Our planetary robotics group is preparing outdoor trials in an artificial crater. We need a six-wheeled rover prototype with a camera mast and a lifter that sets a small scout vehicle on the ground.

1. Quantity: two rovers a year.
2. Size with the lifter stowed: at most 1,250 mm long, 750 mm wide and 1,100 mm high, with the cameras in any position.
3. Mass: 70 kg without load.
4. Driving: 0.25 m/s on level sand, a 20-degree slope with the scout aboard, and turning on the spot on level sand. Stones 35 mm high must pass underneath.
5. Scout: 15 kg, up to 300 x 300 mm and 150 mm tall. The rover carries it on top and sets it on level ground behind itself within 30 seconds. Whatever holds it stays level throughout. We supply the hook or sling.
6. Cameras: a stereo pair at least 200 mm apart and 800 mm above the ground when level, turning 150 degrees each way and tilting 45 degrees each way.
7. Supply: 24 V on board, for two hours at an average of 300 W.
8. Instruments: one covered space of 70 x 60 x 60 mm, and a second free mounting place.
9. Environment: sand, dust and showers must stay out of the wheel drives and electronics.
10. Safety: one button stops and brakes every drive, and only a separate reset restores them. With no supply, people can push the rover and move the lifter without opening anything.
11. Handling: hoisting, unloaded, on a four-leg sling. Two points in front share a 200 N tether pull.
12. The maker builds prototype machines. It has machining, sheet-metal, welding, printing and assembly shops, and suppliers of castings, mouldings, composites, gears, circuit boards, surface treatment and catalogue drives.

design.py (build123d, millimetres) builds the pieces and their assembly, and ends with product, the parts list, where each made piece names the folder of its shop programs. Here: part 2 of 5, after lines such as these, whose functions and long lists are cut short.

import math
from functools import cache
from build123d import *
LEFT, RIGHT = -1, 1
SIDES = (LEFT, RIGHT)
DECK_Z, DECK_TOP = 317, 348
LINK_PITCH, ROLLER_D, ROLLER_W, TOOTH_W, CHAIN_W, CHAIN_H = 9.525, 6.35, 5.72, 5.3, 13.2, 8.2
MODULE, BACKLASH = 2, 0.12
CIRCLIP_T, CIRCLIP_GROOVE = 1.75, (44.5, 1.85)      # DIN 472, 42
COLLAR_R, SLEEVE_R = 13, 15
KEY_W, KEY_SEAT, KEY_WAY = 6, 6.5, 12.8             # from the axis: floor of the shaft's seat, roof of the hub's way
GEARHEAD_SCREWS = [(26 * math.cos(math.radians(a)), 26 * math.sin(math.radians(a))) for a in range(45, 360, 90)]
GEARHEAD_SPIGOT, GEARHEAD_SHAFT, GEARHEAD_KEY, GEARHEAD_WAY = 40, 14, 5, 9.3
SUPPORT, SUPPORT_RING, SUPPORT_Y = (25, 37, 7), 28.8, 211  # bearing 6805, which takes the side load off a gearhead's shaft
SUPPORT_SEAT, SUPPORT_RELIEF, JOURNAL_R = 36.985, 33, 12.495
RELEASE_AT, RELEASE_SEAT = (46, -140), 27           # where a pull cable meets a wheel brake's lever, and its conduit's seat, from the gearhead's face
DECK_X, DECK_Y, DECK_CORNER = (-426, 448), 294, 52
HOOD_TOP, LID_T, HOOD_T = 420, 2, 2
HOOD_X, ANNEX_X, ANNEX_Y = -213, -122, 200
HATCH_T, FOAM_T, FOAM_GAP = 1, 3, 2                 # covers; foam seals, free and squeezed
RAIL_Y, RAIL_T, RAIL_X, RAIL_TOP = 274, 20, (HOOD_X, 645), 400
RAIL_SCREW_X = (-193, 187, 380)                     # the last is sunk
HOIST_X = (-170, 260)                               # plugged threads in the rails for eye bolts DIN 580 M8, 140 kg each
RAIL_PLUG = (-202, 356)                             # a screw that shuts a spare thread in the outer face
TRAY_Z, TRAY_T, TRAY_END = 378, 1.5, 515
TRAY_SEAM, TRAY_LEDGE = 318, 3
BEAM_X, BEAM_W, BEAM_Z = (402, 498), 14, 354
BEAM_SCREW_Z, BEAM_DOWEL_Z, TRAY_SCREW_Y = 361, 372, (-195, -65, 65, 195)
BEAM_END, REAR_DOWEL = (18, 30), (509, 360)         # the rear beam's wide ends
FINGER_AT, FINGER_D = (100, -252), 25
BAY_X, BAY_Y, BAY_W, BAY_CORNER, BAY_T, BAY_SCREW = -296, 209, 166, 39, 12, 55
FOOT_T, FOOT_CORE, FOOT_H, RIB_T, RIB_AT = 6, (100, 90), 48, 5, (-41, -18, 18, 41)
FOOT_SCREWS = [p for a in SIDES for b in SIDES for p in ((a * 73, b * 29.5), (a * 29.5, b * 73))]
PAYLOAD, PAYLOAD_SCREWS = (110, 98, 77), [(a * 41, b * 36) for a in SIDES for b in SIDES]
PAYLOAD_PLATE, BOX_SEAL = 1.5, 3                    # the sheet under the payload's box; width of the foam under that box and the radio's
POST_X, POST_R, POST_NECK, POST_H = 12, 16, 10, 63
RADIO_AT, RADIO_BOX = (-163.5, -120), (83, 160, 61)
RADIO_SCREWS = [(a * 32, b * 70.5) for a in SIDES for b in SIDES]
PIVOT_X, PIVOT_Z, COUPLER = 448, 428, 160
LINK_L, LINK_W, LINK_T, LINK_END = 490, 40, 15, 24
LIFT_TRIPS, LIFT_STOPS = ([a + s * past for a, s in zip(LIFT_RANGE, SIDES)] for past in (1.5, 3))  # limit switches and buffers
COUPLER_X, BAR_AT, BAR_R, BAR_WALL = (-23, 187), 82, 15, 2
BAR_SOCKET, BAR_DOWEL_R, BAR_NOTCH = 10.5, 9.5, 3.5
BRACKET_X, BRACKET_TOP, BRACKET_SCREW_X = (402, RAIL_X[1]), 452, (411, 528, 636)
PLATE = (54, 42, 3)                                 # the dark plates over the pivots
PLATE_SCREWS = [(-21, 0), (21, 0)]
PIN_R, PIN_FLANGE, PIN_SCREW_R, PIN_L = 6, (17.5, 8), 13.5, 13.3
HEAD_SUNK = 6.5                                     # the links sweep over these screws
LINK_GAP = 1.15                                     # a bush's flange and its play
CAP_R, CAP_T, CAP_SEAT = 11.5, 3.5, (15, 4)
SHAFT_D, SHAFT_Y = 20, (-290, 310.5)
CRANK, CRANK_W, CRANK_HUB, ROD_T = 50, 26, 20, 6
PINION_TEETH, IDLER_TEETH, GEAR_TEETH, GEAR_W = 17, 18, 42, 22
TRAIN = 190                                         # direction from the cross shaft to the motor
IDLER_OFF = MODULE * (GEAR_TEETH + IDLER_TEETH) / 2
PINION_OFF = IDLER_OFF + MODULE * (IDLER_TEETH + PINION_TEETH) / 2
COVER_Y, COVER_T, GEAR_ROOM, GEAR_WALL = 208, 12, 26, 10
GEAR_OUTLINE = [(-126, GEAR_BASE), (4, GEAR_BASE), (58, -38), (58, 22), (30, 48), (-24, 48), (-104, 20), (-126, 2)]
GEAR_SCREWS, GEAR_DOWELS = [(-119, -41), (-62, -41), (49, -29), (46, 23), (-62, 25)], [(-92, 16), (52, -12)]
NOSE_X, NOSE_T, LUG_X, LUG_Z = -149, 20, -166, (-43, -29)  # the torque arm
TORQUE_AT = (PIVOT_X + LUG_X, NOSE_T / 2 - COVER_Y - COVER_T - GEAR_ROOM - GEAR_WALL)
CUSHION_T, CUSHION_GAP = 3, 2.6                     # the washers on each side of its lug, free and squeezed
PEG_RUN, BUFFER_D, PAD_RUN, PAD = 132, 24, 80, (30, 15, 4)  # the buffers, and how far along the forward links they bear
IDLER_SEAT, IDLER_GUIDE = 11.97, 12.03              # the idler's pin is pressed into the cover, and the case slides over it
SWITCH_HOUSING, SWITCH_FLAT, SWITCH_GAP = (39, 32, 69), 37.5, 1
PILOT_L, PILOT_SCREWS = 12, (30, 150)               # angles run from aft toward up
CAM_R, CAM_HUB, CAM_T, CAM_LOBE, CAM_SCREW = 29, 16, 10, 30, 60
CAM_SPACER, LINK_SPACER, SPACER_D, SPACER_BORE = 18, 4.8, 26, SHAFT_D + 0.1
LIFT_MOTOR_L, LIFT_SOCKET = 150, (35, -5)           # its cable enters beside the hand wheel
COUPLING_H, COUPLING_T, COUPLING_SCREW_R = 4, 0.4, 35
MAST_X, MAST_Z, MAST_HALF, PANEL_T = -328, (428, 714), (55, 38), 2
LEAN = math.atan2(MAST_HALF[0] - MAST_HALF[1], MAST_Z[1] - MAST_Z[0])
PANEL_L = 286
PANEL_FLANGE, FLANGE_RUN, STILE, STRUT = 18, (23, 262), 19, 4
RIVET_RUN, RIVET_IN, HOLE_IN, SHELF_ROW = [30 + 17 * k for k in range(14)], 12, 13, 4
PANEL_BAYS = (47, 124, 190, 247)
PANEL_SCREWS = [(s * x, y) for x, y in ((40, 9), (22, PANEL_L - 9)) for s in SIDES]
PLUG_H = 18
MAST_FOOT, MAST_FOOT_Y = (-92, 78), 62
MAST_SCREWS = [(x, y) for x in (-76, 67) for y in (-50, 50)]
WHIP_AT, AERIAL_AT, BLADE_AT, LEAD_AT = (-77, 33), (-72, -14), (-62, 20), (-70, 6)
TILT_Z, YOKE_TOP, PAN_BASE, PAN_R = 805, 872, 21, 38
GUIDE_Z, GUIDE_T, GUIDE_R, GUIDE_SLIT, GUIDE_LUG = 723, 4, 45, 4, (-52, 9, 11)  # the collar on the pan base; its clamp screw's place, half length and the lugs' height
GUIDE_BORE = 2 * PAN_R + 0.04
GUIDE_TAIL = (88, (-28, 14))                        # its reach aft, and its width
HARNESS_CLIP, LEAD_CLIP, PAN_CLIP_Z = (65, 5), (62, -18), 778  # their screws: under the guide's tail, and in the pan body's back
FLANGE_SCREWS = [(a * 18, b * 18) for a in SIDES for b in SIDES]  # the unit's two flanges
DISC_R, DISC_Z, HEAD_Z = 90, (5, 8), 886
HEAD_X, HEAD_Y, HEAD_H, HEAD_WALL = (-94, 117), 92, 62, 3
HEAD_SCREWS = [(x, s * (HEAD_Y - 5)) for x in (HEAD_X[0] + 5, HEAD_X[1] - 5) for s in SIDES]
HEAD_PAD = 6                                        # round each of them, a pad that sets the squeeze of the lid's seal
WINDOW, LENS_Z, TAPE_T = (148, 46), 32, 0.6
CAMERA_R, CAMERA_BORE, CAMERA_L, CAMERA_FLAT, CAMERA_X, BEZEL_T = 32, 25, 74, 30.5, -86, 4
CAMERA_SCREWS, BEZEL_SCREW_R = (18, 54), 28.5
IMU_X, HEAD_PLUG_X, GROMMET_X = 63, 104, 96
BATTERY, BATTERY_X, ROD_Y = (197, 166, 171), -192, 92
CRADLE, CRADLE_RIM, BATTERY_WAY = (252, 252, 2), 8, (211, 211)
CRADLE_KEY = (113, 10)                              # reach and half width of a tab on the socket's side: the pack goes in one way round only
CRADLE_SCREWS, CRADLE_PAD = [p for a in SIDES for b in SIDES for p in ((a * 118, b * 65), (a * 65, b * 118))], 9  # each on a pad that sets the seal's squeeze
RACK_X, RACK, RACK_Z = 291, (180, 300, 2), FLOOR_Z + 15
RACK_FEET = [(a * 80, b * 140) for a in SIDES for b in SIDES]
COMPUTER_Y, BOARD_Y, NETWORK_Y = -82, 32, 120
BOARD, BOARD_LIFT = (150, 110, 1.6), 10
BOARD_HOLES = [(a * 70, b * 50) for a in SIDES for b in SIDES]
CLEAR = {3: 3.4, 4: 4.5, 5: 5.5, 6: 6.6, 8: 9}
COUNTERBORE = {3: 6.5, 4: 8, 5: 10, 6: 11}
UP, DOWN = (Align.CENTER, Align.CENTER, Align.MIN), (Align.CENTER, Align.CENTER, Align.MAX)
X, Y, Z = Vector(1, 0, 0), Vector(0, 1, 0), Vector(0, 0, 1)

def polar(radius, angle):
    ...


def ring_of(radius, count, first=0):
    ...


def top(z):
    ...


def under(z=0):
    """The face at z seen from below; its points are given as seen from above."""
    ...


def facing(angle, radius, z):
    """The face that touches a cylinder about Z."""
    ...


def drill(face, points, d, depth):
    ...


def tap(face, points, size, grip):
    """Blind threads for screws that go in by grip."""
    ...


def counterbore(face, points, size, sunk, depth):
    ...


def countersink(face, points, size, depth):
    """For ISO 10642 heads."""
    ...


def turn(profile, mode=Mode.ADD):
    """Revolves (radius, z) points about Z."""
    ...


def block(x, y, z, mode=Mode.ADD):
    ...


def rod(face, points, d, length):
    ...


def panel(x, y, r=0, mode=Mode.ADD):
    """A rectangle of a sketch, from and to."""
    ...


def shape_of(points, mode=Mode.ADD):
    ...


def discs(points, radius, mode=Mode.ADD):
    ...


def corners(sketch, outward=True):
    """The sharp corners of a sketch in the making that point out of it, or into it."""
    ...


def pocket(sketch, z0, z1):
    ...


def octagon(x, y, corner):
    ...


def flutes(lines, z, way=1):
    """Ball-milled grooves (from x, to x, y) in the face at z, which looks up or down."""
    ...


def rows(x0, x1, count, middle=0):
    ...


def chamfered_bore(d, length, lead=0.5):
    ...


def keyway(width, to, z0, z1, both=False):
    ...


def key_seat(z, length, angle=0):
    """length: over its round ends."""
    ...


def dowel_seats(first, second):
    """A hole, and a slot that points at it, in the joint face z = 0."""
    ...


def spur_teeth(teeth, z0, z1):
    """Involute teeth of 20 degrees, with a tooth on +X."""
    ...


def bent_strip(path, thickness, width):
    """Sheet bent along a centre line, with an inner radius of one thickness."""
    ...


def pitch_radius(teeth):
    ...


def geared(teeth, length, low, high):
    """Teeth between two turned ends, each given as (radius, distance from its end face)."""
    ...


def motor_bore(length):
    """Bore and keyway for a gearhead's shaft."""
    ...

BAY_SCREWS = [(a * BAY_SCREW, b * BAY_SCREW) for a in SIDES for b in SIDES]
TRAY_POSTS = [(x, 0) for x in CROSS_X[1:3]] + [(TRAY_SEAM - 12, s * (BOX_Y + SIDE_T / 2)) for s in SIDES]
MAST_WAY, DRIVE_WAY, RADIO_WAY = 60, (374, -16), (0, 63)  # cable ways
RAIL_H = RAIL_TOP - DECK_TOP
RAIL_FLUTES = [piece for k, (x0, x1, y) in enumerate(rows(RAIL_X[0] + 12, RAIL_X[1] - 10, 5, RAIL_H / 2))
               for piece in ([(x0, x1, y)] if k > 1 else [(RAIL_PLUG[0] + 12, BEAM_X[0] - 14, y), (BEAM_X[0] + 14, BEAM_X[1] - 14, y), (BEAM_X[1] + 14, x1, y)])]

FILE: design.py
def make_rail(side):
    """y = 0 on the deck, z = 0 on the inner face, whose ledge carries the tray."""
    ledge, plug = TRAY_Z - DECK_TOP, (RAIL_PLUG[0], RAIL_PLUG[1] - DECK_TOP)
    with BuildSketch() as hollows:
        for x0, x1 in zip((*RAIL_SCREW_X[:2], BEAM_X[0] + 2, REAR_DOWEL[0] + 4), (*RAIL_SCREW_X[1:], BEAM_X[1] - 2, RAIL_X[1])):
            panel((x0 + 10, x1 - 10), (4, ledge - 3), 7.5)
    with BuildPart() as rail:
        block(RAIL_X, (0, RAIL_H), (0, RAIL_T))
        flutes(RAIL_FLUTES, RAIL_T)
        pocket(hollows.sketch, 0, RAIL_T - 4)
        block(RAIL_X, (ledge, RAIL_H), (0, TRAY_LEDGE), Mode.SUBTRACT)
        drill(under(), [(BEAM_X[0], BEAM_DOWEL_Z - DECK_TOP)], 4, 8)
        drill(under(), [(REAR_DOWEL[0], REAR_DOWEL[1] - DECK_TOP)], 6, 10)
        drill(top(RAIL_T), [plug], COUNTERBORE[5], 5)
        tap(top(RAIL_T - 5), [plug], 5, 8)
        counterbore(top(RAIL_T), [(x, BEAM_SCREW_Z - DECK_TOP) for x in BEAM_X], 5, 5, RAIL_T)
        upper = Plane((0, RAIL_H, RAIL_T / 2), X, Y)
        drill(upper, [(x, 0) for x in RAIL_SCREW_X], 7, RAIL_H)  # ISO 273 coarse
        drill(upper, [(RAIL_SCREW_X[2], 0)], COUNTERBORE[6], 15)
        tap(upper, [(x, 0) for x in BRACKET_SCREW_X], 5, 10)
        tap(upper, [(x, -TRAY_LEDGE / 2) for x in HOIST_X], 8, 13)
        if side == RIGHT:
            mirror(about=Plane.XY, mode=Mode.REPLACE)
    return rail.part


def on_link(angle, run, ahead):
    """A point run along a forward link and ahead of it, as x and z from the cross shaft."""
    return tuple(Vector(*polar(run, 180 - angle)) + Vector(*polar(ahead, 270 - angle)))[:2]


BEAM_H = TRAY_Z - BEAM_Z
PAD_SLOPE, PAD_AT = LIFT_STOPS[1] - 180, on_link(LIFT_STOPS[1], PAD_RUN, -LINK_W / 2 - PAD[2])


def beam_bar(solid):
    """x across the rover, y up, z aft; solid: the length at each end that is not hollowed, less 9."""
    with BuildSketch() as hollows:
        for y0, y1 in zip((solid - RAIL_Y, *TRAY_SCREW_Y), (*TRAY_SCREW_Y, RAIL_Y - solid)):
            panel((y0 + 9, y1 - 9), (4, BEAM_H - 4), 6)
    block((-RAIL_Y, RAIL_Y), (0, BEAM_H), (-BEAM_W / 2, BEAM_W / 2))
    pocket(hollows.sketch, 3 - BEAM_W / 2, BEAM_W / 2)
    for s in SIDES:
        tap(Plane((s * RAIL_Y, BEAM_SCREW_Z - BEAM_Z, 0), Y, s * X), [(0, 0)], 5, 10)
    tap(Plane((0, BEAM_H, 0), X, Y), [(y, 0) for y in TRAY_SCREW_Y], 5, 8.5)


def make_beam():
    """Ties the rails under the tray"""
    with BuildPart() as beam:
        beam_bar(10)
        for s in SIDES:
            drill(Plane((s * RAIL_Y, BEAM_DOWEL_Z - BEAM_Z, 0), Y, s * X), [(0, 0)], 4, 8)
    return beam.part


def make_rear_beam():
    """Its sloping ends back the pads on which the forward links land"""
    with BuildPart() as beam:
        beam_bar(BEAM_END[0])
        for s in SIDES:
            block((s * (RAIL_Y - BEAM_END[0]), s * RAIL_Y), (0, BEAM_H), (BEAM_W / 2, BEAM_END[1] - BEAM_W / 2))
            with Locations(Pos(s * RAIL_Y, PIVOT_Z + PAD_AT[1] - BEAM_Z, PIVOT_X + PAD_AT[0] - BEAM_X[1]) * Rot(PAD_SLOPE - 90, 0, 0)):
                Box(2 * BEAM_END[0], 2 * BEAM_END[1], BEAM_H, align=UP, mode=Mode.SUBTRACT)
            drill(Plane((s * RAIL_Y, REAR_DOWEL[1] - BEAM_Z, REAR_DOWEL[0] - BEAM_X[1]), Y, s * X), [(0, 0)], 6, 10)
    return beam.part


REAR_TRAY_SCREWS = [(x, y) for x in BEAM_X for y in TRAY_SCREW_Y]
TRAY_HALF = RAIL_Y + TRAY_LEDGE - 0.5
TONGUE = (TORQUE_AT[0] - 20, TORQUE_AT[1] + 22)      # the corner of the rear tray's tongue round the torque post


def make_tray():
    """With the lifter raised, by its motor or by hand, it lifts out by its finger hole, and bares the hatches."""
    with BuildPart() as tray:
        with BuildSketch() as outline:
            panel((HOOD_X + 0.5, TRAY_SEAM - 0.5), (-TRAY_HALF, TRAY_HALF))
            panel((HOOD_X, ANNEX_X + 0.5), (-ANNEX_Y - 0.5, ANNEX_Y + 0.5), mode=Mode.SUBTRACT)
            panel((TONGUE[0] - 1, TRAY_SEAM), (-DECK_Y, TONGUE[1] + 1), mode=Mode.SUBTRACT)
            fillet(outline.vertices(), 3)
        extrude(amount=TRAY_T)
        drill(top(TRAY_T), TRAY_POSTS, CLEAR[5], TRAY_T)
        drill(top(TRAY_T), [FINGER_AT], FINGER_D, TRAY_T)
    return tray.part


def make_rear_tray():
    """Stays under the lifter's drive; the forward links dip through its rear corners."""
    with BuildPart() as tray:
        with BuildSketch() as outline:
            panel((TRAY_SEAM + 0.5, TRAY_END), (-TRAY_HALF, TRAY_HALF))
            panel((TONGUE[0], TRAY_END), (-TRAY_HALF, TONGUE[1]))
            for s in SIDES:
                panel((BEAM_X[1] - BEAM_W, TRAY_END), (s * (RAIL_Y - BEAM_END[0]), s * DECK_Y), mode=Mode.SUBTRACT)
            fillet(outline.vertices(), 3)
        extrude(amount=TRAY_T)
        drill(top(TRAY_T), REAR_TRAY_SCREWS, CLEAR[5], TRAY_T)
        drill(top(TRAY_T), [DRIVE_WAY, TORQUE_AT], 22, TRAY_T)
    return tray.part


BAY_OUTLINE = octagon((-BAY_W / 2, BAY_W / 2), BAY_W / 2, BAY_CORNER)


def make_bay_plate():
    """An eight-sided seat for a payload, on each side of the mast."""
    with BuildSketch() as hollow:
        shape_of(octagon((-66, 66), 66, 34))
        fillet(hollow.vertices(), 10)
    with BuildPart() as plate:
        with BuildSketch():
            shape_of(BAY_OUTLINE)
        extrude(amount=BAY_T)
        pocket(hollow.sketch, 0, BAY_T - 2.5)
        counterbore(top(BAY_T), BAY_SCREWS, 5, 6, BAY_T)
        drill(top(BAY_T), FOOT_SCREWS, 5, BAY_T)
    return plate.part


def make_payload_foot():
    """A flange and a core with four sloping ribs a side."""
    a, b = (v / 2 for v in FOOT_CORE)
    with BuildSketch() as plan:
        Rectangle(FOOT_CORE[0], 2 * RIB_AT[-1])
        Rectangle(2 * RIB_AT[-1], FOOT_CORE[1])
        for at in RIB_AT:
            panel((-BAY_W / 2, BAY_W / 2), (at - RIB_T / 2, at + RIB_T / 2))
            panel((at - RIB_T / 2, at + RIB_T / 2), (-BAY_W / 2, BAY_W / 2))
        fillet(corners(plan, False), 5.5)
    with BuildSketch() as hollow:
        RectangleRounded(2 * a - 6, 2 * b - 6, 8)
    with BuildSketch(Plane.XZ) as along:
        shape_of([(s * x, z) for s in SIDES for x, z in [(BAY_W / 2, 0), (BAY_W / 2, FOOT_T + 2), (PAYLOAD[0] / 2, FOOT_H)][::s]])
    with BuildSketch(Plane.YZ) as across:
        shape_of([(s * x, z) for s in SIDES for x, z in [(BAY_W / 2, 0), (BAY_W / 2, FOOT_T + 2), (PAYLOAD[1] / 2, FOOT_H)][::s]])
    with BuildPart() as foot:
        extrude(plan.sketch, FOOT_H)
        extrude(along.sketch, BAY_W, both=True, mode=Mode.INTERSECT)
        extrude(across.sketch, BAY_W, both=True, mode=Mode.INTERSECT)
        with BuildSketch():
            shape_of(BAY_OUTLINE)
        extrude(amount=FOOT_T)
        pocket(hollow.sketch, 0, FOOT_H - 4)
        drill(top(FOOT_T), FOOT_SCREWS, CLEAR[5], FOOT_T)
        drill(top(FOOT_H), PAYLOAD_SCREWS, CLEAR[4], 4)
    return foot.part


def make_payload_plate():
    """Widens the foot's top, so that it reaches under the box's walls and their seal"""
    with BuildPart() as plate:
        with BuildSketch():
            RectangleRounded(*PAYLOAD[:2], 2)
        extrude(amount=PAYLOAD_PLATE)
        drill(top(PAYLOAD_PLATE), PAYLOAD_SCREWS, CLEAR[4], PAYLOAD_PLATE)
    return plate.part


def box_rim(size, width):
    """A strip of a sketch, along the lower edge of a box."""
    RectangleRounded(*size[:2], 2)
    Rectangle(size[0] - 2 * width, size[1] - 2 * width, mode=Mode.SUBTRACT)


def lidded_box(size, screws, roof):
    """A box that is hollow from below, with a threaded post in each corner. The posts set the squeeze of the seal under the walls."""
    with BuildSketch() as room:
        Rectangle(size[0] - 5, size[1] - 5)
        for x, y in screws:
            panel((x - math.copysign(4.5, x), math.copysign(size[0], x)), (y - math.copysign(4.5, y), math.copysign(size[1], y)), 3, Mode.SUBTRACT)
        fillet(corners(room), 7.5)
    with BuildSketch() as outline:
        RectangleRounded(*size[:2], 2)
    extrude(outline.sketch, size[2])
    pocket(room.sketch, 0, size[2] - roof)
    with BuildSketch() as rebate:
        box_rim(size, BOX_SEAL + 0.5)
    pocket(rebate.sketch, 0, FOAM_GAP)
    tap(under(), screws, 4, 8)


def make_payload_box():
    with BuildPart() as box:
        lidded_box(PAYLOAD, PAYLOAD_SCREWS, 4)
        drill(top(PAYLOAD[2]), [(POST_X, 0)], CLEAR[6], 4)
    return box.part


POST_OUTSIDE = [(POST_NECK, 0), (POST_NECK, 10), (POST_R - 1, 10), (POST_R, 11), (POST_R, POST_H - 1), (POST_R - 1, POST_H), (3, POST_H), (2, POST_H + 2)]


def make_post():
    """The payload's handle."""
    with BuildPart() as post:
        turn([(0, 0), *POST_OUTSIDE, (0, POST_OUTSIDE[-1][1])])
        tap(under(), [(0, 0)], 6, 12)
    return post.part


def make_radio_box():
    with BuildPart() as box:
        lidded_box(RADIO_BOX, RADIO_SCREWS, 3)
    return box.part


# ================================================================ lifter
PIN_SCREWS = ring_of(PIN_SCREW_R, 6)


def pin_seat(x, y, seat, back):
    """A recess for a pivot pin's flange in one face, and its six screws from the other."""
    drill(seat, [(x, y)], 2 * PIN_FLANGE[0], PIN_FLANGE[1])
    counterbore(back, [(x + u, y + v) for u, v in PIN_SCREWS], 3, HEAD_SUNK, RAIL_T - PIN_FLANGE[1])


BRACKET_H, BRACKET_AXIS = BRACKET_TOP - RAIL_TOP, PIVOT_Z - RAIL_TOP
BRACKET_FLUTES = {1: rows(PIVOT_X + 34, PIVOT_X + COUPLER - 30, 5, BRACKET_H / 2), -1: rows(PIVOT_X + 28, PIVOT_X + COUPLER - 34, 5, BRACKET_H / 2)}
SHAFT_BUSH, BUSH_SUNK = (23, 30, 15), 0.5           # outside, flange, length; its flange of 1.5 is let in


def make_bracket(side):
    """Carries both lower pivots; y = 0 on the rail, z = 0 on the inner face. The cross shaft passes through the right one."""
    with BuildPart() as bracket:
        with BuildSketch() as outline:
            panel(BRACKET_X, (0, BRACKET_H))
            fillet(outline.vertices().group_by(Axis.Y)[-1], 4)
        extrude(amount=RAIL_T)
        flutes(BRACKET_FLUTES[1], RAIL_T)
        flutes(BRACKET_FLUTES[-1], 0, -1)
        for x, face in ((PIVOT_X, top(RAIL_T)), (PIVOT_X + COUPLER, under()))[side == RIGHT:]:
            with BuildSketch(face.location * Pos(x, BRACKET_AXIS * face.z_dir.Z)):
                RectangleRounded(PLATE[0] + 0.4, PLATE[1] + 0.4, 3.2)
            extrude(amount=-PLATE[2], mode=Mode.SUBTRACT)
            tap(face.offset(-PLATE[2]), [(x + u, BRACKET_AXIS + v) for u, v in PLATE_SCREWS], 3, 5)
        drill(top(RAIL_T), [(PIVOT_X, BRACKET_AXIS)], SHAFT_BUSH[0], RAIL_T)
        drill(under(), [(PIVOT_X, BRACKET_AXIS)], SHAFT_BUSH[1] + 1, BUSH_SUNK)
        pin_seat(PIVOT_X + COUPLER, BRACKET_AXIS, top(RAIL_T), under())
        counterbore(Plane((0, BRACKET_H, RAIL_T / 2), X, Y), [(x, 0) for x in BRACKET_SCREW_X], 5, 12, BRACKET_H)
        if side == RIGHT:
            mirror(about=Plane.XY, mode=Mode.REPLACE)
    return bracket.part


def make_pivot_plate():
    with BuildPart() as plate:
        with BuildSketch():
            RectangleRounded(*PLATE[:2], 3)
        extrude(amount=PLATE[2])
        countersink(top(PLATE[2]), PLATE_SCREWS, 3, PLATE[2])
    return plate.part


LINK_FLUTES = rows(36, LINK_L - 36, 4)
NOTCH_AT, NOTCH_R = 300, 14
CRANK_HEAD, CRANK_PIN_L = (7.5, 2), 2 * LINK_GAP + ROD_T


def crank_arm(outline):
    """Adds the arm to a sketch in the making."""
    SlotCenterPoint((0, -CRANK / 2), (0, -CRANK), CRANK_W)
    fillet(corners(outline, False), 5.5)


def crank_eye():
    drill(under(), [(0, -CRANK)], 2 * PIN_R, LINK_T)
    drill(under(), [(0, -CRANK)], 2 * CRANK_HEAD[0] + 1, CRANK_HEAD[1])


def link_bar(cranked=False):
    """x from the lower pivot; z = 0 faces the bracket and the coupler."""
    with BuildSketch() as outline:
        panel((-LINK_END, LINK_L + LINK_END), (-LINK_W / 2, LINK_W / 2), 5)
        if cranked:
            crank_arm(outline)
    extrude(outline.sketch, LINK_T)
    flutes(LINK_FLUTES, LINK_T)
    flutes(LINK_FLUTES, 0, -1)


def link_eye(x):
    drill(top(LINK_T), [(x, 0)], 14, LINK_T)
    drill(top(LINK_T), [(x, 0)], 2 * CAP_SEAT[0], CAP_SEAT[1])


def make_forward_link():
    """Keyed to the cross shaft."""
    with BuildPart() as link:
        link_bar()
        link_eye(LINK_L)
        drill(top(LINK_T), [(0, 0)], SHAFT_D, LINK_T)
        keyway(KEY_W, KEY_WAY, 0, LINK_T, both=True)
        drill(Plane((-LINK_END, 0, LINK_T / 2), Z, -X), [(0, 0)], 6, LINK_END - 5)
    return link.part


def make_rear_link(side):
    """The right one has a notch in its upper edge, and a crank arm"""
    with BuildPart() as link:
        link_bar(cranked=side == RIGHT)
        link_eye(0)
        link_eye(LINK_L)
        if side == RIGHT:
            drill(top(LINK_T), [(NOTCH_AT, LINK_W / 2 + NOTCH_R - 5)], 2 * NOTCH_R, LINK_T)
            crank_eye()
    return link.part


def make_crank():
    """Keyed to the cross shaft's right end"""
    with BuildSketch() as outline:
        Circle(CRANK_HUB)
        crank_arm(outline)
    with BuildPart() as crank:
        extrude(outline.sketch, LINK_T)
        crank_eye()
        drill(top(LINK_T), [(0, 0)], SHAFT_D, LINK_T)
        keyway(KEY_W, KEY_WAY, 0, LINK_T, both=True)
        drill(facing(180, CRANK_HUB, LINK_T / 2), [(0, 0)], 5, CRANK_HUB - 5)
    return crank.part


CRANK_PIN_OUTSIDE = [(CRANK_HEAD[0], -LINK_T), (CRANK_HEAD[0], CRANK_HEAD[1] - LINK_T), (PIN_R + 0.018, CRANK_HEAD[1] - LINK_T), (PIN_R + 0.018, -1), (PIN_R - 0.02, 0),
                     (PIN_R - 0.02, CRANK_PIN_L - 0.5), (PIN_R - 0.5, CRANK_PIN_L)]


def make_crank_pin():
    """Pressed in from behind, up to its head"""
    with BuildPart() as pin:
        turn([(0, -LINK_T), *CRANK_PIN_OUTSIDE, (0, CRANK_PIN_L)])
        tap(top(CRANK_PIN_L), [(0, 0)], 4, 8.5)
    return pin.part


def make_coupling_rod():
    with BuildPart() as bar:
        with BuildSketch():
            SlotCenterPoint((COUPLER / 2, 0), (COUPLER, 0), CRANK_W)
        extrude(amount=ROD_T)
        drill(top(ROD_T), [(0, 0), (COUPLER, 0)], 14, ROD_T)
    return bar.part


COUPLER_FLUTES = {way: rows(24, BAR_AT - clear, 4) + rows(BAR_AT + clear, COUPLER - 24, 4) for way, clear in ((1, 16), (-1, 20))}


def make_coupler():
    """x from the forward pivot; z = 0 on the inner face."""
    with BuildPart() as coupler:
        with BuildSketch():
            panel(COUPLER_X, (-LINK_W / 2, LINK_W / 2), 3)
        extrude(amount=RAIL_T)
        flutes(COUPLER_FLUTES[1], RAIL_T)
        flutes(COUPLER_FLUTES[-1], 0, -1)
        pin_seat(0, 0, under(), top(RAIL_T))
        pin_seat(COUPLER, 0, top(RAIL_T), under())
        drill(under(), [(BAR_AT, 0)], 2 * BAR_R, BAR_SOCKET)
        drill(under(BAR_SOCKET), [(BAR_AT, s * BAR_DOWEL_R) for s in SIDES], 5.2, 6)  # the upper one takes the dowel, on either side
        counterbore(top(RAIL_T), [(BAR_AT, 0)], 6, HEAD_SUNK, RAIL_T)
    return coupler.part


PIN_OUTSIDE = [(PIN_FLANGE[0] - 0.5, -PIN_FLANGE[1]), (PIN_FLANGE[0] - 0.02, 0.5 - PIN_FLANGE[1]), (PIN_FLANGE[0] - 0.02, 0), (PIN_R - 0.02, 0),
               (PIN_R - 0.02, PIN_L - 0.5), (PIN_R - 0.5, PIN_L)]


def make_pivot_pin():
    with BuildPart() as pin:
        turn([(0, -PIN_FLANGE[1]), *PIN_OUTSIDE, (0, PIN_L)])
        tap(top(PIN_L), [(0, 0)], 4, 8.5)
        drill(top(0), PIN_SCREWS, 3, PIN_FLANGE[1])
    return pin.part


CAP_OUTSIDE = [(CAP_R, 0), (CAP_R, CAP_T - 1), (CAP_R - 1, CAP_T)]


def make_pivot_cap():
    with BuildPart() as cap:
        turn([(0, 0), *CAP_OUTSIDE, (0, CAP_T)])
        countersink(top(CAP_T), [(0, 0)], 4, CAP_T)
    return cap.part


BAR_HALF = RAIL_Y - 20
BAR_GAP, BAR_END_L = (2, RAIL_Y - BAR_HALF), RAIL_Y - BAR_HALF + BAR_SOCKET
BAR_END_OUTSIDE = [(BAR_R - BAR_WALL - 0.8, -25), (BAR_R - BAR_WALL - 0.05, -24), (BAR_R - BAR_WALL - 0.05, 0), (BAR_R - 0.03, 0), (BAR_R - 0.03, BAR_END_L - 0.5),
                   (BAR_R - 0.5, BAR_END_L)]


def make_cross_bar():
    with BuildPart() as bar:
        Cylinder(BAR_R, 2 * BAR_HALF)
        Cylinder(BAR_R - BAR_WALL, 2 * BAR_HALF, mode=Mode.SUBTRACT)
    return bar.part


def make_bar_end():
    """x is up. The forward link passes through its notch; bonded with both dowels in line, it keeps the couplers in step"""
    with BuildPart() as end:
        turn([(0, -25), *BAR_END_OUTSIDE, (0, BAR_END_L)])
        block((-BAR_R, BAR_NOTCH), (-BAR_R, BAR_R), BAR_GAP, Mode.SUBTRACT)
        drill(top(BAR_END_L), [(0, 0)], 6, BAR_SOCKET)
        drill(top(BAR_END_L), [(BAR_DOWEL_R, 0)], 5, 9)
    return end.part


GEAR_Y = COVER_Y + COVER_T + GEAR_ROOM / 2
LINK_Y = RAIL_Y - LINK_GAP - LINK_T / 2
SHAFT_KEYS = ((-LINK_Y, LINK_T - 1), (-GEAR_Y, GEAR_W), (LINK_Y, LINK_T - 1), (RAIL_Y + RAIL_T + 7, 12))
SHAFT_R = SHAFT_D / 2 - 0.01


def make_cross_shaft():
    """From quenched and tempered bar. Its four pairs of square-ended keys lie in one plane, which keeps links and crank in step."""
    with BuildPart() as shaft:
        rod(top(SHAFT_Y[0]), [(0, 0)], 2 * SHAFT_R, SHAFT_Y[1] - SHAFT_Y[0])
        chamfer(shaft.edges().filter_by(GeomType.CIRCLE), 0.8)
        for z, length in SHAFT_KEYS:
            for angle in (0, 180):
                key_seat(z, length + KEY_W, angle)
    return shaft.part


def make_shaft_spacer(length):
    """With the first cam, these keep the gearbox in its place along the shaft"""
    with BuildPart() as spacer:
        Cylinder(SPACER_D / 2, length, align=UP)
        drill(top(length), [(0, 0)], SPACER_BORE, length)
    return spacer.part


PINION_L, PINION_HUB = GEAR_ROOM + 2 * SUPPORT[2], SUPPORT[2] + (GEAR_ROOM - GEAR_W) / 2
PINION_END = [(JOURNAL_R - 0.5, 0), (JOURNAL_R, 0.5), (JOURNAL_R, SUPPORT[2]), (14, SUPPORT[2]), (14, PINION_HUB)]


def make_pinion():
    """Runs in two bearings of its own; the gearhead's shaft only plugs into it"""
    with BuildPart() as pinion:
        geared(PINION_TEETH, PINION_L, PINION_END, PINION_END)
        motor_bore(PINION_L)
    return pinion.part


def make_idler():
    with BuildPart() as idler:
        spur_teeth(IDLER_TEETH, 0, GEAR_W)
        chamfered_bore(14, GEAR_W)
    return idler.part


def make_lift_gear():
    with BuildPart() as gear:
        spur_teeth(GEAR_TEETH, 0, GEAR_W)
        chamfered_bore(SHAFT_D, GEAR_W)
        keyway(KEY_W, KEY_WAY, 0, GEAR_W, both=True)
        drill(top(GEAR_W), ring_of(26, 6, 30), 16, GEAR_W)
    return gear.part


IDLER_AT, PINION_AT = polar(IDLER_OFF, TRAIN), polar(PINION_OFF, TRAIN)
PEG_AT = on_link(LIFT_STOPS[0], PEG_RUN, (LINK_W + BUFFER_D) / 2)
LIFT_MOTOR_HOLES = ring_of(26, 4, TRAIN + 45)       # the round gearhead is clamped to its motor at any angle
LIFT_MOTOR_SCREWS = [(PINION_AT[0] + u, PINION_AT[1] + v) for u, v in LIFT_MOTOR_HOLES]
GEAR_BEARING, GEAR_SEAT = (32, 7), 31.98            # 6804 in N7


def make_gear_cover():
    """The inboard wall of the dark gearbox, with a pilot for the drum; z = 0 on the joint face, x and y from the cross shaft."""
    with BuildPart() as cover:
        with BuildSketch():
            shape_of(GEAR_OUTLINE)
        extrude(amount=-COVER_T)
        rod(under(-COVER_T), [(0, 0)], 2 * SWITCH_HOUSING[1] - 0.1, PILOT_L)
        drill(under(-COVER_T - PILOT_L), [(0, 0)], 48, PILOT_L)
        for angle in PILOT_SCREWS:
            drill(facing(angle, SWITCH_HOUSING[1], -COVER_T - PILOT_L / 2), [(0, 0)], 4, 10)
        drill(top(0), [(0, 0)], GEAR_SEAT, GEAR_BEARING[1])
        drill(top(0), [(0, 0)], 28, COVER_T)
        drill(top(0), [IDLER_AT], IDLER_SEAT, 8.8)
        drill(top(0), [PINION_AT], SUPPORT_SEAT, SUPPORT[2])
        drill(top(0), [PINION_AT], SUPPORT_RELIEF, COVER_T)
        drill(under(-COVER_T), [PINION_AT], GEARHEAD_SPIGOT + 1, 3.3)  # clear of the spigot: the pinion centres the gearhead
        drill(top(0), LIFT_MOTOR_SCREWS, CLEAR[5], COVER_T)
        drill(top(0), GEAR_SCREWS, 5, COVER_T)
        drill(top(0), GEAR_DOWELS, 5, COVER_T)
    return cover.part


def make_gear_case():
    """z = 0 on the joint face. Its nose carries the front stop's peg and the torque arm's lug"""
    face = GEAR_ROOM + GEAR_WALL
    with BuildSketch() as nose:
        brow = GEAR_OUTLINE[-2][1]
        shape_of([*GEAR_OUTLINE[:-1], (NOSE_X + 6, brow), (NOSE_X, brow - 6), (NOSE_X, LUG_Z[1]), (LUG_X - 12, LUG_Z[1]), (LUG_X - 12, LUG_Z[0]), (NOSE_X, LUG_Z[0])])
        fillet(corners(nose, False), 5.5)
    with BuildSketch() as room:
        for at, teeth in (((0, 0), GEAR_TEETH), (IDLER_AT, IDLER_TEETH), (PINION_AT, PINION_TEETH)):
            discs([at], MODULE * (teeth / 2 + 1) + 1)
        fillet(corners(room, False), 2)
    with BuildPart() as case:
        with BuildSketch():
            shape_of(GEAR_OUTLINE)
        extrude(amount=face)
        extrude(nose.sketch.moved(Pos(0, 0, face)), NOSE_T, dir=-Z)
        drill(top(face), [PEG_AT], IDLER_SEAT, NOSE_T)
        drill(Plane((LUG_X, LUG_Z[1], face - NOSE_T / 2), X, Y), [(0, 0)], 11.5, LUG_Z[1] - LUG_Z[0])
        pocket(room.sketch, 0, GEAR_ROOM)
        inside = under(GEAR_ROOM)
        drill(inside, [(0, 0)], GEAR_SEAT, GEAR_BEARING[1] + 0.3)
        drill(inside, [(0, 0)], 28, GEAR_WALL)
        drill(inside, [IDLER_AT], IDLER_GUIDE, 7)
        drill(inside, [PINION_AT], SUPPORT_SEAT, SUPPORT[2] + 0.3)
        drill(inside, [PINION_AT], SUPPORT_RELIEF, SUPPORT[2] + 1.2)
        counterbore(top(face), GEAR_SCREWS + LIFT_MOTOR_SCREWS, 5, 6, face)
        dowel_seats(*GEAR_DOWELS)
    return case.part


TORQUE_SEAT, TORQUE_H = (PIVOT_Z + z + s * CUSHION_GAP - DECK_TOP for z, s in zip(LUG_Z, SIDES))
TORQUE_OUTSIDE = [(10, 0), (10, TORQUE_SEAT), (5, TORQUE_SEAT), (5, TORQUE_H - 0.3), (4.7, TORQUE_H)]


def make_torque_post():
    """Stands on the deck; its neck sets the squeeze of the two cushions that hold the gear case's lug"""
    with BuildPart() as post:
        turn([(0, 0), *TORQUE_OUTSIDE, (0, TORQUE_H)])
        drill(top(TORQUE_H), [(0, 0)], CLEAR[6], TORQUE_H)
    return post.part


def make_limit_cam():
    """Its lobe lies on +X. It is turned and locked through a hole in the drum, with the lifter standing where the switch is to trip"""
    with BuildSketch() as outline:
        Circle(CAM_R)
        shape_of([(0, 0), *[polar(2 * CAM_R, s * CAM_LOBE / 2) for s in SIDES]], Mode.INTERSECT)
        Circle(CAM_HUB)
        fillet(corners(outline, False), 3)
    with BuildPart() as cam:
        extrude(outline.sketch, CAM_T)
        drill(top(CAM_T), [(0, 0)], SHAFT_D, CAM_T)
        drill(facing(CAM_SCREW, CAM_HUB, CAM_T / 2), [(0, 0)], 5, CAM_HUB - 5)
    return cam.part


ENCODER_SCREWS, COUPLING_SCREWS = ring_of(21, 2), ring_of(COUPLING_SCREW_R, 2, 90)
CAM_Z = [GEAR_BEARING[1] - COVER_T + k * (CAM_SPACER + CAM_T) - CAM_T / 2 for k in (1, 2)]  # their middles in the drum: front limit, rear limit
CAM_WAYS = [facing(-CAM_SCREW - s * CAM_LOBE / 2, SWITCH_HOUSING[0], z) for s, z in zip(SIDES, CAM_Z)]
SWITCH_OUTSIDE = [(SWITCH_HOUSING[0], 0), (SWITCH_HOUSING[0], SWITCH_HOUSING[2] - 1), (SWITCH_HOUSING[0] - 1, SWITCH_HOUSING[2])]
SWITCH_INSIDE = [(SWITCH_HOUSING[1] + 0.5, 0), (SWITCH_HOUSING[1], 0.5), (SWITCH_HOUSING[1], SWITCH_HOUSING[2] - 4), (11, SWITCH_HOUSING[2] - 4), (11, SWITCH_HOUSING[2])]

def make_switch_housing():
    """The dark drum round the cross shaft."""
    r, _, length = SWITCH_HOUSING
    with BuildPart() as housing:
        turn(SWITCH_OUTSIDE + SWITCH_INSIDE[::-1])
        block((SWITCH_FLAT, r), (-r, r), (0, length), Mode.SUBTRACT)
        for angle in PILOT_SCREWS:
            countersink(facing(-angle, r, PILOT_L / 2), [(0, 0)], 4, 10)
        for z, way in zip(CAM_Z, CAM_WAYS):
            drill(facing(0, r, z), [(0, 0)], 8, 10)
            drill(way, [(0, 0)], 11, 10)
        tap(top(length), COUPLING_SCREWS, 3, 5.6)
    return housing.part


# ================================================================ mast and head
def stile_x(y, inset=0):
    """Half the width of a mast panel at y up its slope, less an inset square to the corner."""
    return MAST_HALF[0] - y * math.sin(LEAN) - inset / math.cos(CORNER_LEAN)


CORNER_LEAN = math.atan(math.sin(LEAN))


def on_corner(run, inset, side=1):
    """A point of a panel, run along its corner and inset from it."""
    return (side * (MAST_HALF[0] - run * math.sin(CORNER_LEAN) - inset * math.cos(CORNER_LEAN)), run * math.cos(CORNER_LEAN) - inset * math.sin(CORNER_LEAN))


def make_mast_panel():
    """Four alike go round the mast, each with a flange riveted under the next; z = 0 is the outer face."""
    bend, (r0, r1) = 3 * PANEL_T, FLANGE_RUN
    with BuildSketch() as windows:
        for k, (y0, y1) in enumerate(zip(PANEL_BAYS, PANEL_BAYS[1:])):
            y0, y1 = y0 + STRUT / 2 * (k > 0), y1 - STRUT / 2 * (k < 2)
            shape_of([(-stile_x(y0, STILE), y0), (stile_x(y0, STILE), y0), (stile_x(y1, STILE), y1), (-stile_x(y1, STILE), y1)])
        for a, b in (((1, 125), (-1, 72)), ((1, 123), (-1, 191)), ((1, 236), (-1, 189))):
            ends = [Vector(s * stile_x(y, STILE - 3), y) for s, y in (a, b)]
            SlotCenterPoint((ends[0] + ends[1]) / 2, ends[1], STRUT, mode=Mode.SUBTRACT)
        fillet(corners(windows), 1.5)
    with BuildSketch() as web:
        edge = [(stile_x(0.2, 2.3), 0.2), on_corner(r0 - 2, 2.3), on_corner(r0 - 2, bend + 1), on_corner(r0, bend + 1), on_corner(r0, bend),
                on_corner(r1, bend), on_corner(r1, bend + 1), on_corner(r1 + 2, bend + 1), on_corner(r1 + 2, 2.3), (stile_x(PANEL_L, 2.3), PANEL_L)]
        shape_of([*edge, (-stile_x(PANEL_L, 0.5), PANEL_L), (-stile_x(0.2, 0.5), 0.2)])
    run = Vector(-math.sin(CORNER_LEAN), math.cos(CORNER_LEAN))
    outward = Vector(run.Y, -run.X)
    with BuildSketch(Plane(on_corner(r0, bend), outward, -run)) as section:
        discs([(0, 2 * PANEL_T)], 2 * PANEL_T)
        discs([(0, 2 * PANEL_T)], PANEL_T, Mode.SUBTRACT)
        panel((0, 2 * PANEL_T), (0, 2 * PANEL_T), mode=Mode.INTERSECT)
        panel((PANEL_T, 2 * PANEL_T), (2 * PANEL_T, PANEL_FLANGE))
    with BuildPart() as sheet:
        extrude(web.sketch, PANEL_T)
        extrude(section.sketch, r1 - r0, dir=run)
        pocket(windows.sketch, 0, PANEL_T)
        drill(top(PANEL_T), [on_corner(s, RIVET_IN, -1) for s in RIVET_RUN] + [on_corner(s, HOLE_IN) for s in RIVET_RUN], 3.2, PANEL_T)
        drill(top(PANEL_T), PANEL_SCREWS, CLEAR[4], PANEL_T)
        drill(Plane((*on_corner(0, PANEL_T), RIVET_IN), run, outward), [(s, 0) for s in RIVET_RUN], 3.2, PANEL_T)
    return sheet.part


def panel_face(k):
    """The outer face of panel k, from the middle of the mast's foot; its normal points inward. Panel 0 looks ahead."""
    inward = Vector(math.cos(LEAN), 0, -math.sin(LEAN))
    return Plane(Rot(0, 0, 90 * k) * Plane((-MAST_HALF[0], 0, 0), Y, inward).location)


def plug_half(z):
    return MAST_HALF[0] - z * math.tan(LEAN) - PANEL_T / math.cos(LEAN)


def mast_plug(z0, z1, screws):
    """A tapered block that the four panels are screwed to; z from the panels' lower edge."""
    with BuildSketch(top(z0)) as low:
        RectangleRounded(2 * plug_half(z0), 2 * plug_half(z0), 4)
    extrude(low.sketch, z1 - z0, taper=math.degrees(LEAN))
    for k in range(4):
        face = panel_face(k)
        tap(Plane(face.offset(PANEL_T).origin, face.x_dir, -face.z_dir), [(x, -y) for x, y in screws], 4, 6)


MAST_H, MAST_FOOT_T = MAST_Z[1] - MAST_Z[0], MAST_Z[0] - HOOD_TOP


def make_mast_foot():
    with BuildPart() as foot:
        with BuildSketch():
            panel(MAST_FOOT, (-MAST_FOOT_Y, MAST_FOOT_Y), 4)
        extrude(amount=-MAST_FOOT_T)
        mast_plug(0, PLUG_H, PANEL_SCREWS[:2])
        drill(top(PLUG_H), [(0, 0)], 90, PLUG_H + MAST_FOOT_T)
        drill(top(0), MAST_SCREWS, CLEAR[5], MAST_FOOT_T)
        drill(top(0), [WHIP_AT], 6, MAST_FOOT_T)
        drill(top(0), [LEAD_AT], 14, MAST_FOOT_T)
    return foot.part


def make_mast_top():
    with BuildPart() as plug:
        mast_plug(MAST_H - PLUG_H, MAST_H, PANEL_SCREWS[2:])
        drill(top(MAST_H), [(0, 0)], 24, PLUG_H)
        drill(top(MAST_H), FLANGE_SCREWS, CLEAR[5], PLUG_H)
    return plug.part


def make_cable_guide():
    """A slit collar on the pan base. Both cables are clipped under its tail, below all that the head sweeps"""
    x, half, height = GUIDE_LUG
    with BuildSketch() as outline:
        Circle(GUIDE_R)
        panel((x - 5, 0), (-half, half))
        panel((0, GUIDE_TAIL[0]), GUIDE_TAIL[1], 6)
        fillet(corners(outline, False), 5.5)
    with BuildPart() as guide:
        extrude(outline.sketch, GUIDE_T)
        block((x - 5, -PAN_R - 2), (-half, half), (0, height))
        drill(top(GUIDE_T), [(0, 0)], GUIDE_BORE, GUIDE_T)
        block((x - 5, 0), (-GUIDE_SLIT / 2, GUIDE_SLIT / 2), (0, height), Mode.SUBTRACT)
        for s, d in zip(SIDES, (CLEAR[4], 4)):
            drill(Plane((x, s * half, height / 2), X, s * Y), [(0, 0)], d, half)
        drill(top(GUIDE_T), [HARNESS_CLIP, LEAD_CLIP], 4, GUIDE_T)
    return guide.part


SHELF_SCREWS = [on_corner(RIVET_RUN[SHELF_ROW], RIVET_IN, -1), on_corner(RIVET_RUN[SHELF_ROW], HOLE_IN)]
SHELF_W, SHELF_OUT = 90, 36
SHELF_FOOT = panel_face(0).from_local_coords((0, SHELF_SCREWS[0][1], -1))
SHELF_Z = 9                                         # the shelf's middle, above its screws
SHELF_PATH = [(-7 * math.sin(LEAN), -7 * math.cos(LEAN)), (SHELF_Z * math.tan(LEAN), SHELF_Z), (-SHELF_OUT, SHELF_Z)]


def make_shelf():
    """The aerial shelf on the mast's front; x aft and y up from its screws, z to the left from its right end."""
    with BuildPart() as shelf:
        bent_strip(SHELF_PATH, 2, SHELF_W)
        aft = Vector(math.cos(LEAN), -math.sin(LEAN))
        drill(Plane(aft + Z * SHELF_W / 2, Z, aft), [(-x, 0) for x, _ in SHELF_SCREWS], CLEAR[3], 2)
        for x, y in (AERIAL_AT, BLADE_AT):
            drill(Plane((x - SHELF_FOOT.X, SHELF_Z + 1, SHELF_W / 2 - y), X, Y), [(0, 0)], CLEAR[6], 2)
        with BuildSketch(Plane((WHIP_AT[0] - SHELF_FOOT.X, SHELF_Z + 1, SHELF_W / 2 - WHIP_AT[1]), X, Y)) as notch:
            SlotCenterPoint((-10, 0), (0, 0), 12)
        extrude(notch.sketch, -2, mode=Mode.SUBTRACT)
    return shelf.part


DISC_H = HEAD_Z - YOKE_TOP
DISC_OUTSIDE = [(34, 0), (34, DISC_Z[0]), (DISC_R, DISC_Z[0]), (DISC_R, DISC_Z[1]), (34, DISC_Z[1]), (34, DISC_H)]


def make_head_disc():
    with BuildPart() as disc:
        turn([(0, 0), *DISC_OUTSIDE, (0, DISC_H)])
        drill(top(DISC_H), FLANGE_SCREWS, CLEAR[5], DISC_H)
    return disc.part


ZOOM_SCREWS, SERVER_SCREWS = [(x, 50) for x in (-45, 5)], [(70, y) for y in (-60, 60)]


def head_room():
    """The inside of the head's box, less the posts of its lid's screws."""
    with BuildSketch() as room:
        panel((HEAD_X[0] + HEAD_WALL, HEAD_X[1] - HEAD_WALL), (HEAD_WALL - HEAD_Y, HEAD_Y - HEAD_WALL))
        discs(HEAD_SCREWS, 4.5, Mode.SUBTRACT)
        fillet(corners(room), 7.5)
    return room.sketch


def make_head_box():
    """x from the pan axis. The lid bears on four pads, and the rim between them carries its seal"""
    room = head_room()
    with BuildPart() as box:
        with BuildSketch():
            panel(HEAD_X, (-HEAD_Y, HEAD_Y), 2)
        extrude(amount=HEAD_H - FOAM_GAP)
        pocket(room, HEAD_WALL, HEAD_H)
        rod(top(HEAD_H - FOAM_GAP), HEAD_SCREWS, HEAD_PAD, FOAM_GAP)
        with BuildSketch(Plane((HEAD_X[0], 0, LENS_Z), Y, -X)):
            RectangleRounded(*WINDOW, 8)
        extrude(amount=-HEAD_WALL, mode=Mode.SUBTRACT)
        tap(top(HEAD_H), HEAD_SCREWS, 3, 7)
        drill(top(HEAD_WALL), FLANGE_SCREWS, CLEAR[5], HEAD_WALL)
        drill(top(HEAD_WALL), ZOOM_SCREWS + SERVER_SCREWS + [(HEAD_PLUG_X, s * 28) for s in SIDES], CLEAR[3], HEAD_WALL)
        drill(top(HEAD_WALL), [(HEAD_PLUG_X, 0)], 14, HEAD_WALL)
        for s in SIDES:
            wall = Plane((0, s * HEAD_Y, LENS_Z), X, s * Y)
            drill(wall, [(CAMERA_X + x, 0) for x in CAMERA_SCREWS], CLEAR[4], HEAD_WALL)
            drill(wall, [(GROMMET_X, 0)], 9, HEAD_WALL)
    return box.part


def make_head_seal():
    room = head_room()
    with BuildSketch() as frame:
        panel(HEAD_X, (-HEAD_Y, HEAD_Y), 2)
        add(room, mode=Mode.SUBTRACT)
        discs(HEAD_SCREWS, HEAD_PAD / 2 + 0.2, Mode.SUBTRACT)
    with BuildPart() as seal:
        extrude(frame.sketch, FOAM_T)
    return seal.part


def make_head_lid():
    with BuildPart() as lid:
        with BuildSketch():
            panel(HEAD_X, (-HEAD_Y, HEAD_Y), 2)
        extrude(amount=HEAD_WALL)
        countersink(top(HEAD_WALL), HEAD_SCREWS, 3, HEAD_WALL)
        drill(top(HEAD_WALL), [(IMU_X + s * 30, 0) for s in SIDES], 3, HEAD_WALL)
        drill(top(HEAD_WALL), [(IMU_X, 0)], 9, HEAD_WALL)
    return lid.part


PANE = (WINDOW[0] + 6, WINDOW[1] + 8)


def make_window():
    """Bonded behind the head's front."""
    with BuildPart() as pane:
        with BuildSketch():
            RectangleRounded(*PANE, 8)
        extrude(amount=2)
    return pane.part


CAMERA_SEAT = CAMERA_L - 49.2                       # module, glass and a squeezed gasket
CAMERA_OUTSIDE = [(CAMERA_R - 2, 0), (CAMERA_R, 2), (CAMERA_R, CAMERA_L)]
CAMERA_INSIDE = [(CAMERA_BORE, CAMERA_L), (CAMERA_BORE, CAMERA_SEAT), (CAMERA_BORE - 3, CAMERA_SEAT), (CAMERA_BORE - 3, 8), (5, 8)]


def make_camera_housing():
    """z forward from its closed end; the flat on +X lies on the head."""
    with BuildPart() as housing:
        turn([*CAMERA_OUTSIDE, *CAMERA_INSIDE, (5, 0)])
        block((CAMERA_FLAT, CAMERA_R + 1), (-CAMERA_R, CAMERA_R), (0, CAMERA_L), Mode.SUBTRACT)
        tap(top(CAMERA_L), ring_of(BEZEL_SCREW_R, 4, 45), 3, 6)
        drill(Plane((CAMERA_FLAT, 0, CAMERA_L), -Z, X), [(x, 0) for x in CAMERA_SCREWS], 4, 12)
    return housing.part


BEZEL_OUTSIDE = [(CAMERA_R, 0), (CAMERA_R, BEZEL_T - 0.5), (CAMERA_R - 0.5, BEZEL_T)]
BEZEL_INSIDE = [(23, BEZEL_T), (20, 1), (20, 0)]


def make_bezel():
    with BuildPart() as bezel:
        turn(BEZEL_OUTSIDE + BEZEL_INSIDE)
        block((CAMERA_FLAT, CAMERA_R + 1), (-CAMERA_R, CAMERA_R), (0, BEZEL_T), Mode.SUBTRACT)
        drill(top(BEZEL_T), ring_of(BEZEL_SCREW_R, 4, 45), CLEAR[3], BEZEL_T)
    return bezel.part


# ================================================================ battery and electronics
def make_cradle():
    """Shuts the floor's opening from below on a foam seal, and comes down with the battery; z = 0 under the battery."""
    with BuildSketch() as rim:
        RectangleRounded(BATTERY[0] + 7, BATTERY[1] + 7, 8)
        SlotCenterToCenter(2 * ROD_Y, 16, rotation=90)
        panel((0, CRADLE_KEY[0]), (-CRADLE_KEY[1], CRADLE_KEY[1]), 4)
        fillet(corners(rim, False), 5.2)
        RectangleRounded(BATTERY[0] + 1, BATTERY[1] + 1, 5.2, mode=Mode.SUBTRACT)
    with BuildPart() as cradle:
        with BuildSketch():
            RectangleRounded(*CRADLE[:2], 10)
        extrude(amount=-CRADLE[2])
        extrude(rim.sketch, CRADLE_RIM)
        rod(top(0), CRADLE_SCREWS, CRADLE_PAD, FOAM_GAP)
        drill(top(FOAM_GAP), CRADLE_SCREWS, CLEAR[5], FOAM_GAP + CRADLE[2])
        drill(top(CRADLE_RIM), [(0, s * ROD_Y) for s in SIDES], 6, CRADLE_RIM + CRADLE[2])
    return cradle.part


def make_battery_bar():
    """Its round ends pass the floor's opening with 3.5 to spare."""
    with BuildPart() as bar:
        with BuildSketch():
            SlotOverall(2 * ROD_Y + 20, 30, rotation=90)
        extrude(amount=5)
        drill(top(5), [(0, s * ROD_Y) for s in SIDES], CLEAR[6], 5)
    return bar.part


RACK_HOLES = {4: RACK_FEET + [(s * 55, COMPUTER_Y) for s in SIDES] + [(s * 35, NETWORK_Y) for s in SIDES], 3: [(u, BOARD_Y + v) for u, v in BOARD_HOLES]}


def make_rack():
    with BuildPart() as rack:
        with BuildSketch():
            RectangleRounded(*RACK[:2], 8)
            with Locations((0, BOARD_Y)):
                RectangleRounded(BOARD[0] - 26, BOARD[1] - 26, 8, mode=Mode.SUBTRACT)
        extrude(amount=RACK[2])
        for size, points in RACK_HOLES.items():
            drill(top(RACK[2]), points, CLEAR[size], RACK[2])
    return rack.part


def make_power_board():
    with BuildPart() as board:
        Box(*BOARD, align=UP)
        drill(top(BOARD[2]), BOARD_HOLES, 3.2, BOARD[2])
    return board.part


# ================================================================ bought parts
@cache
def make_screw(standard, d, length):
    with BuildPart() as screw:
        tip = min(0.12 * d, 0.6)
        shank = [(0, -length), (d / 2 - tip, -length), (d / 2, tip - length)]
        if standard == "ISO4762":
            r = {3: 2.75, 4: 3.5, 5: 4.25, 6: 5, 8: 6.5}[d]
            turn([*shank, (d / 2, 0), (r, 0), (r, 0.9 * d), (r - 0.1 * d, d), (0, d)])
            crown, key = d, {3: 2.5, 4: 3, 5: 4, 6: 5, 8: 6}[d]
        elif standard == "ISO7380":
            turn([*shank, (d / 2, 0), (0.95 * d, 0), (0.95 * d, 0.08 * d), (0.86 * d, 0.22 * d), (0.65 * d, 0.42 * d), (0.39 * d, 0.55 * d), (0, 0.55 * d)])
            crown, key = 0.55 * d, {3: 2, 4: 2.5, 5: 3}[d]
        elif standard == "ISO10642":
            turn([*shank, (d / 2, -0.62 * d), (1.12 * d, 0), (0, 0)])
            crown, key = 0, {3: 2, 4: 2.5}[d]
        else:
            turn([*shank, (d / 2, 0), (0, 0)])
            crown, key = 0, d / 2 * (standard == "ISO4026")
        if key:
            with BuildSketch(top(crown)):
                RegularPolygon(key / 2, 6, major_radius=False)
            extrude(amount=-0.35 * d, mode=Mode.SUBTRACT)
    return screw.part


def hexagon(across, z0, z1):
    with BuildSketch(top(z0)) as section:
        RegularPolygon(across / 2, 6, major_radius=False)
    extrude(section.sketch, z1 - z0)


def make_nut(d, across, height, collar=0):
    with BuildPart() as nut:
        hexagon(across, 0, height)
        if collar:
            rod(top(height), [(0, 0)], 0.9 * across, collar)
        drill(top(height + collar), [(0, 0)], d, height + collar)
    return nut.part


def make_ring(bore, outside, width):
    with BuildPart() as ring:
        turn([(bore / 2, 0), (outside / 2, 0), (outside / 2, width), (bore / 2, width)])
    return ring.part


def make_outer_ring(inner, outside, width):
    race = (inner + 0.6 * (outside - inner)) / 2
    with BuildPart() as ring:
        turn([(inner / 2 + 0.1, 0.3), (race, 0.3), (race, 0), (outside / 2, 0), (outside / 2, width), (race, width), (race, width - 0.3), (inner / 2 + 0.1, width - 0.3)])
    return ring.part


def make_seal():
    """DIN 3760 A 30 x 42 x 7."""
    with BuildPart() as seal:
        turn([(21, 0), (21, 7), (16, 7), (SLEEVE_R, 3), (SLEEVE_R, 2), (16.5, 2), (17.5, 5.5), (19.5, 5.5), (19.5, 0)])
    return seal.part


def make_circlip():
    """DIN 472, 42 x 1.75, as it sits in its groove; its width is drawn even"""
    r, lugs = CIRCLIP_GROOVE[0] / 2, [polar(19.3, s * 22) for s in SIDES]
    with BuildSketch() as ring:
        Circle(r)
        Circle(r - 3.8, mode=Mode.SUBTRACT)
        shape_of([(0, 0), *[polar(2 * r, s * 18) for s in SIDES]], Mode.SUBTRACT)
        discs(lugs, 2.8)
        discs(lugs, 1.25, Mode.SUBTRACT)
    with BuildPart() as clip:
        extrude(ring.sketch, CIRCLIP_T)
    return clip.part


def make_bush(bore, outside, flange, length, lip=1):
    with BuildPart() as bush:
        turn([(bore / 2, -lip), (flange / 2, -lip), (flange / 2, 0), (outside / 2, 0), (outside / 2, length), (bore / 2, length)])
    return bush.part


def make_pin(d, length):
    with BuildPart() as pin:
        Cylinder(d / 2, length, align=UP)
        chamfer(pin.edges().filter_by(GeomType.CIRCLE), 0.1 * d)
    return pin.part


def make_key(length, form="A"):
    """DIN 6885, in its seat on a shaft along Z: form A has round ends, form B square ones."""
    with BuildPart() as key:
        with BuildSketch(Plane((KEY_SEAT, 0, 0), Z, X)):
            SlotOverall(length, KEY_W) if form == "A" else Rectangle(length, KEY_W)
        extrude(amount=KEY_W)
    return key.part


def make_rivet():
    with BuildPart() as rivet:
        head = [(2.6, 0), (2.3, 0.8), (1.4, 1.5), (0, 1.8)]
        turn([(1.5, 0), *head, *[(r, -4 - z) for r, z in head[::-1]], (1.5, -4)])
    return rivet.part


def make_spacer(d, across, length, stud):
    with BuildPart() as spacer:
        hexagon(across, 0, length)
        if stud:
            rod(under(), [(0, 0)], d, stud)
        drill(top(length), [(0, 0)], d, 14 if stud else length)
    return spacer.part


def make_chain(teeth, distance):
    """Its links are drawn as two bands round both sprockets, with rollers on the straight runs only"""
    r0, r1 = (pitch_radius(z) for z in teeth)
    slope = math.degrees(math.asin((r0 - r1) / distance))
    touch = lambda grow, s: [Vector(*polar(r0 + grow, s * (90 - slope))), Vector(distance, 0) + Vector(*polar(r1 + grow, s * (90 - slope)))]
    with BuildSketch() as plates:
        for grow, mode in ((CHAIN_H / 2, Mode.ADD), (-CHAIN_H / 2, Mode.SUBTRACT)):
            with BuildLine():
                (a, b), (c, d) = touch(grow, 1), touch(grow, -1)
                Line(a, b)
                ThreePointArc(b, (distance + r1 + grow, 0), d)
                Line(d, c)
                ThreePointArc(c, (-r0 - grow, 0), a)
            make_face(mode=mode)
    with BuildPart() as chain:
        for s in SIDES:
            extrude(plates.sketch.moved(Pos(0, 0, s * ROLLER_W / 2)), 2.5, dir=s * Z)
            a, b = touch(0, s)
            rollers = [a + (b - a).normalized() * k * LINK_PITCH for k in range(3, int((b - a).length / LINK_PITCH) - 1)]
            rod(top(-ROLLER_W / 2), [(p.X, p.Y) for p in rollers], ROLLER_D, ROLLER_W)
            rod(top(-CHAIN_W / 2), [(p.X, p.Y) for p in rollers], 3.3, CHAIN_W)
    return chain.part


def gearhead(length, holes=GEARHEAD_SCREWS):
    """A 60 mm planetary gearhead; its face is z = 0, and the motor lies behind it."""
    rod(under(), [(0, 0)], 60, length)
    rod(top(0), [(0, 0)], GEARHEAD_SPIGOT, 3)
    drill(top(3), [(0, 0)], GEARHEAD_SHAFT, 23)
    drill(top(-16), [(0, 0)], 20, 4)
    drill(top(0), holes, 5, 11)


def make_drive_motor():
    with BuildPart() as motor:
        gearhead(62)
        with BuildSketch(top(-62)):
            RectangleRounded(60, 60, 6)
        extrude(amount=-68)
        rod(under(-130), [(0, 0)], 54, 35)          # brake and encoder
        block((-12, 12), (0, 38), (-105, -125))     # sockets
        reach, z = RELEASE_AT                       # the brake's release lever turns either way, toward a conduit's seat on each side
        block((-5, 5), (0, reach + 6), (z - 3, z + 3))
        for s in SIDES:
            block((s * (RELEASE_SEAT - 4), s * RELEASE_SEAT), (0, reach + 6), (z - 6, z + 6))
    return motor.part


def make_lift_motor():
    with BuildPart() as motor:
        gearhead(48, LIFT_MOTOR_HOLES)
        with BuildSketch(top(-54)):
            RectangleRounded(57, 57, 4)
        extrude(amount=-62)
        block((-26, 26), (-26, 26), (-140, -LIFT_MOTOR_L))
        block((0, LIFT_SOCKET[0] + 7), (LIFT_SOCKET[1] - 7, LIFT_SOCKET[1] + 7), (-140, -LIFT_MOTOR_L))
        rod(under(-116), [(0, 0)], 40, 24)
        rod(under(-48), [(0, 0)], 40, 6)
    return motor.part


def make_motor_band(thickness, size, heads=()):
    """The bright flange, with the heads of its screws, and the bright brake of the lifter's motor."""
    with BuildPart() as band:
        with BuildSketch():
            RectangleRounded(size, size, 2)
            Circle(20, mode=Mode.SUBTRACT)
        extrude(amount=thickness)
        if heads:
            rod(top(thickness), heads, 7, 4)
            drill(top(thickness + 4), heads, 3, 2)
    return band.part


def make_brake_lever():
    """Frees the lifter's brake while it is held, and springs back; z runs from the brake's side"""
    with BuildPart() as lever:
        turn([(0, 0), (2.5, 0), (2.5, 14), (5, 16), (6, 22), (4.5, 25), (0, 25)])
    return lever.part


def make_hand_wheel():
    """Pushed in, it catches the lift motor's rear shaft; its hexagon socket takes a key for long moves"""
    with BuildPart() as wheel:
        turn([(0, 0), (5, 0), (5, 2), (13, 2), (13, 11), (12, 12), (0, 12)])
        with BuildSketch(top(12)):
            RegularPolygon(3, 6, major_radius=False)
        extrude(amount=-7, mode=Mode.SUBTRACT)
    return wheel.part


def make_brake_handle():
    """Pulled and given a quarter turn, it keeps a wheel brake free; z = 0 on the panel"""
    with BuildPart() as handle:
        turn([(0, -24), (3.5, -24), (3.5, -12), (5, -12), (5, 0), (9, 0), (9, 4), (3, 4), (3, 26), (0, 26)])
        rod(Plane((-22, 0, 26), Y, X), [(0, 0)], 12, 44)
    return handle.part
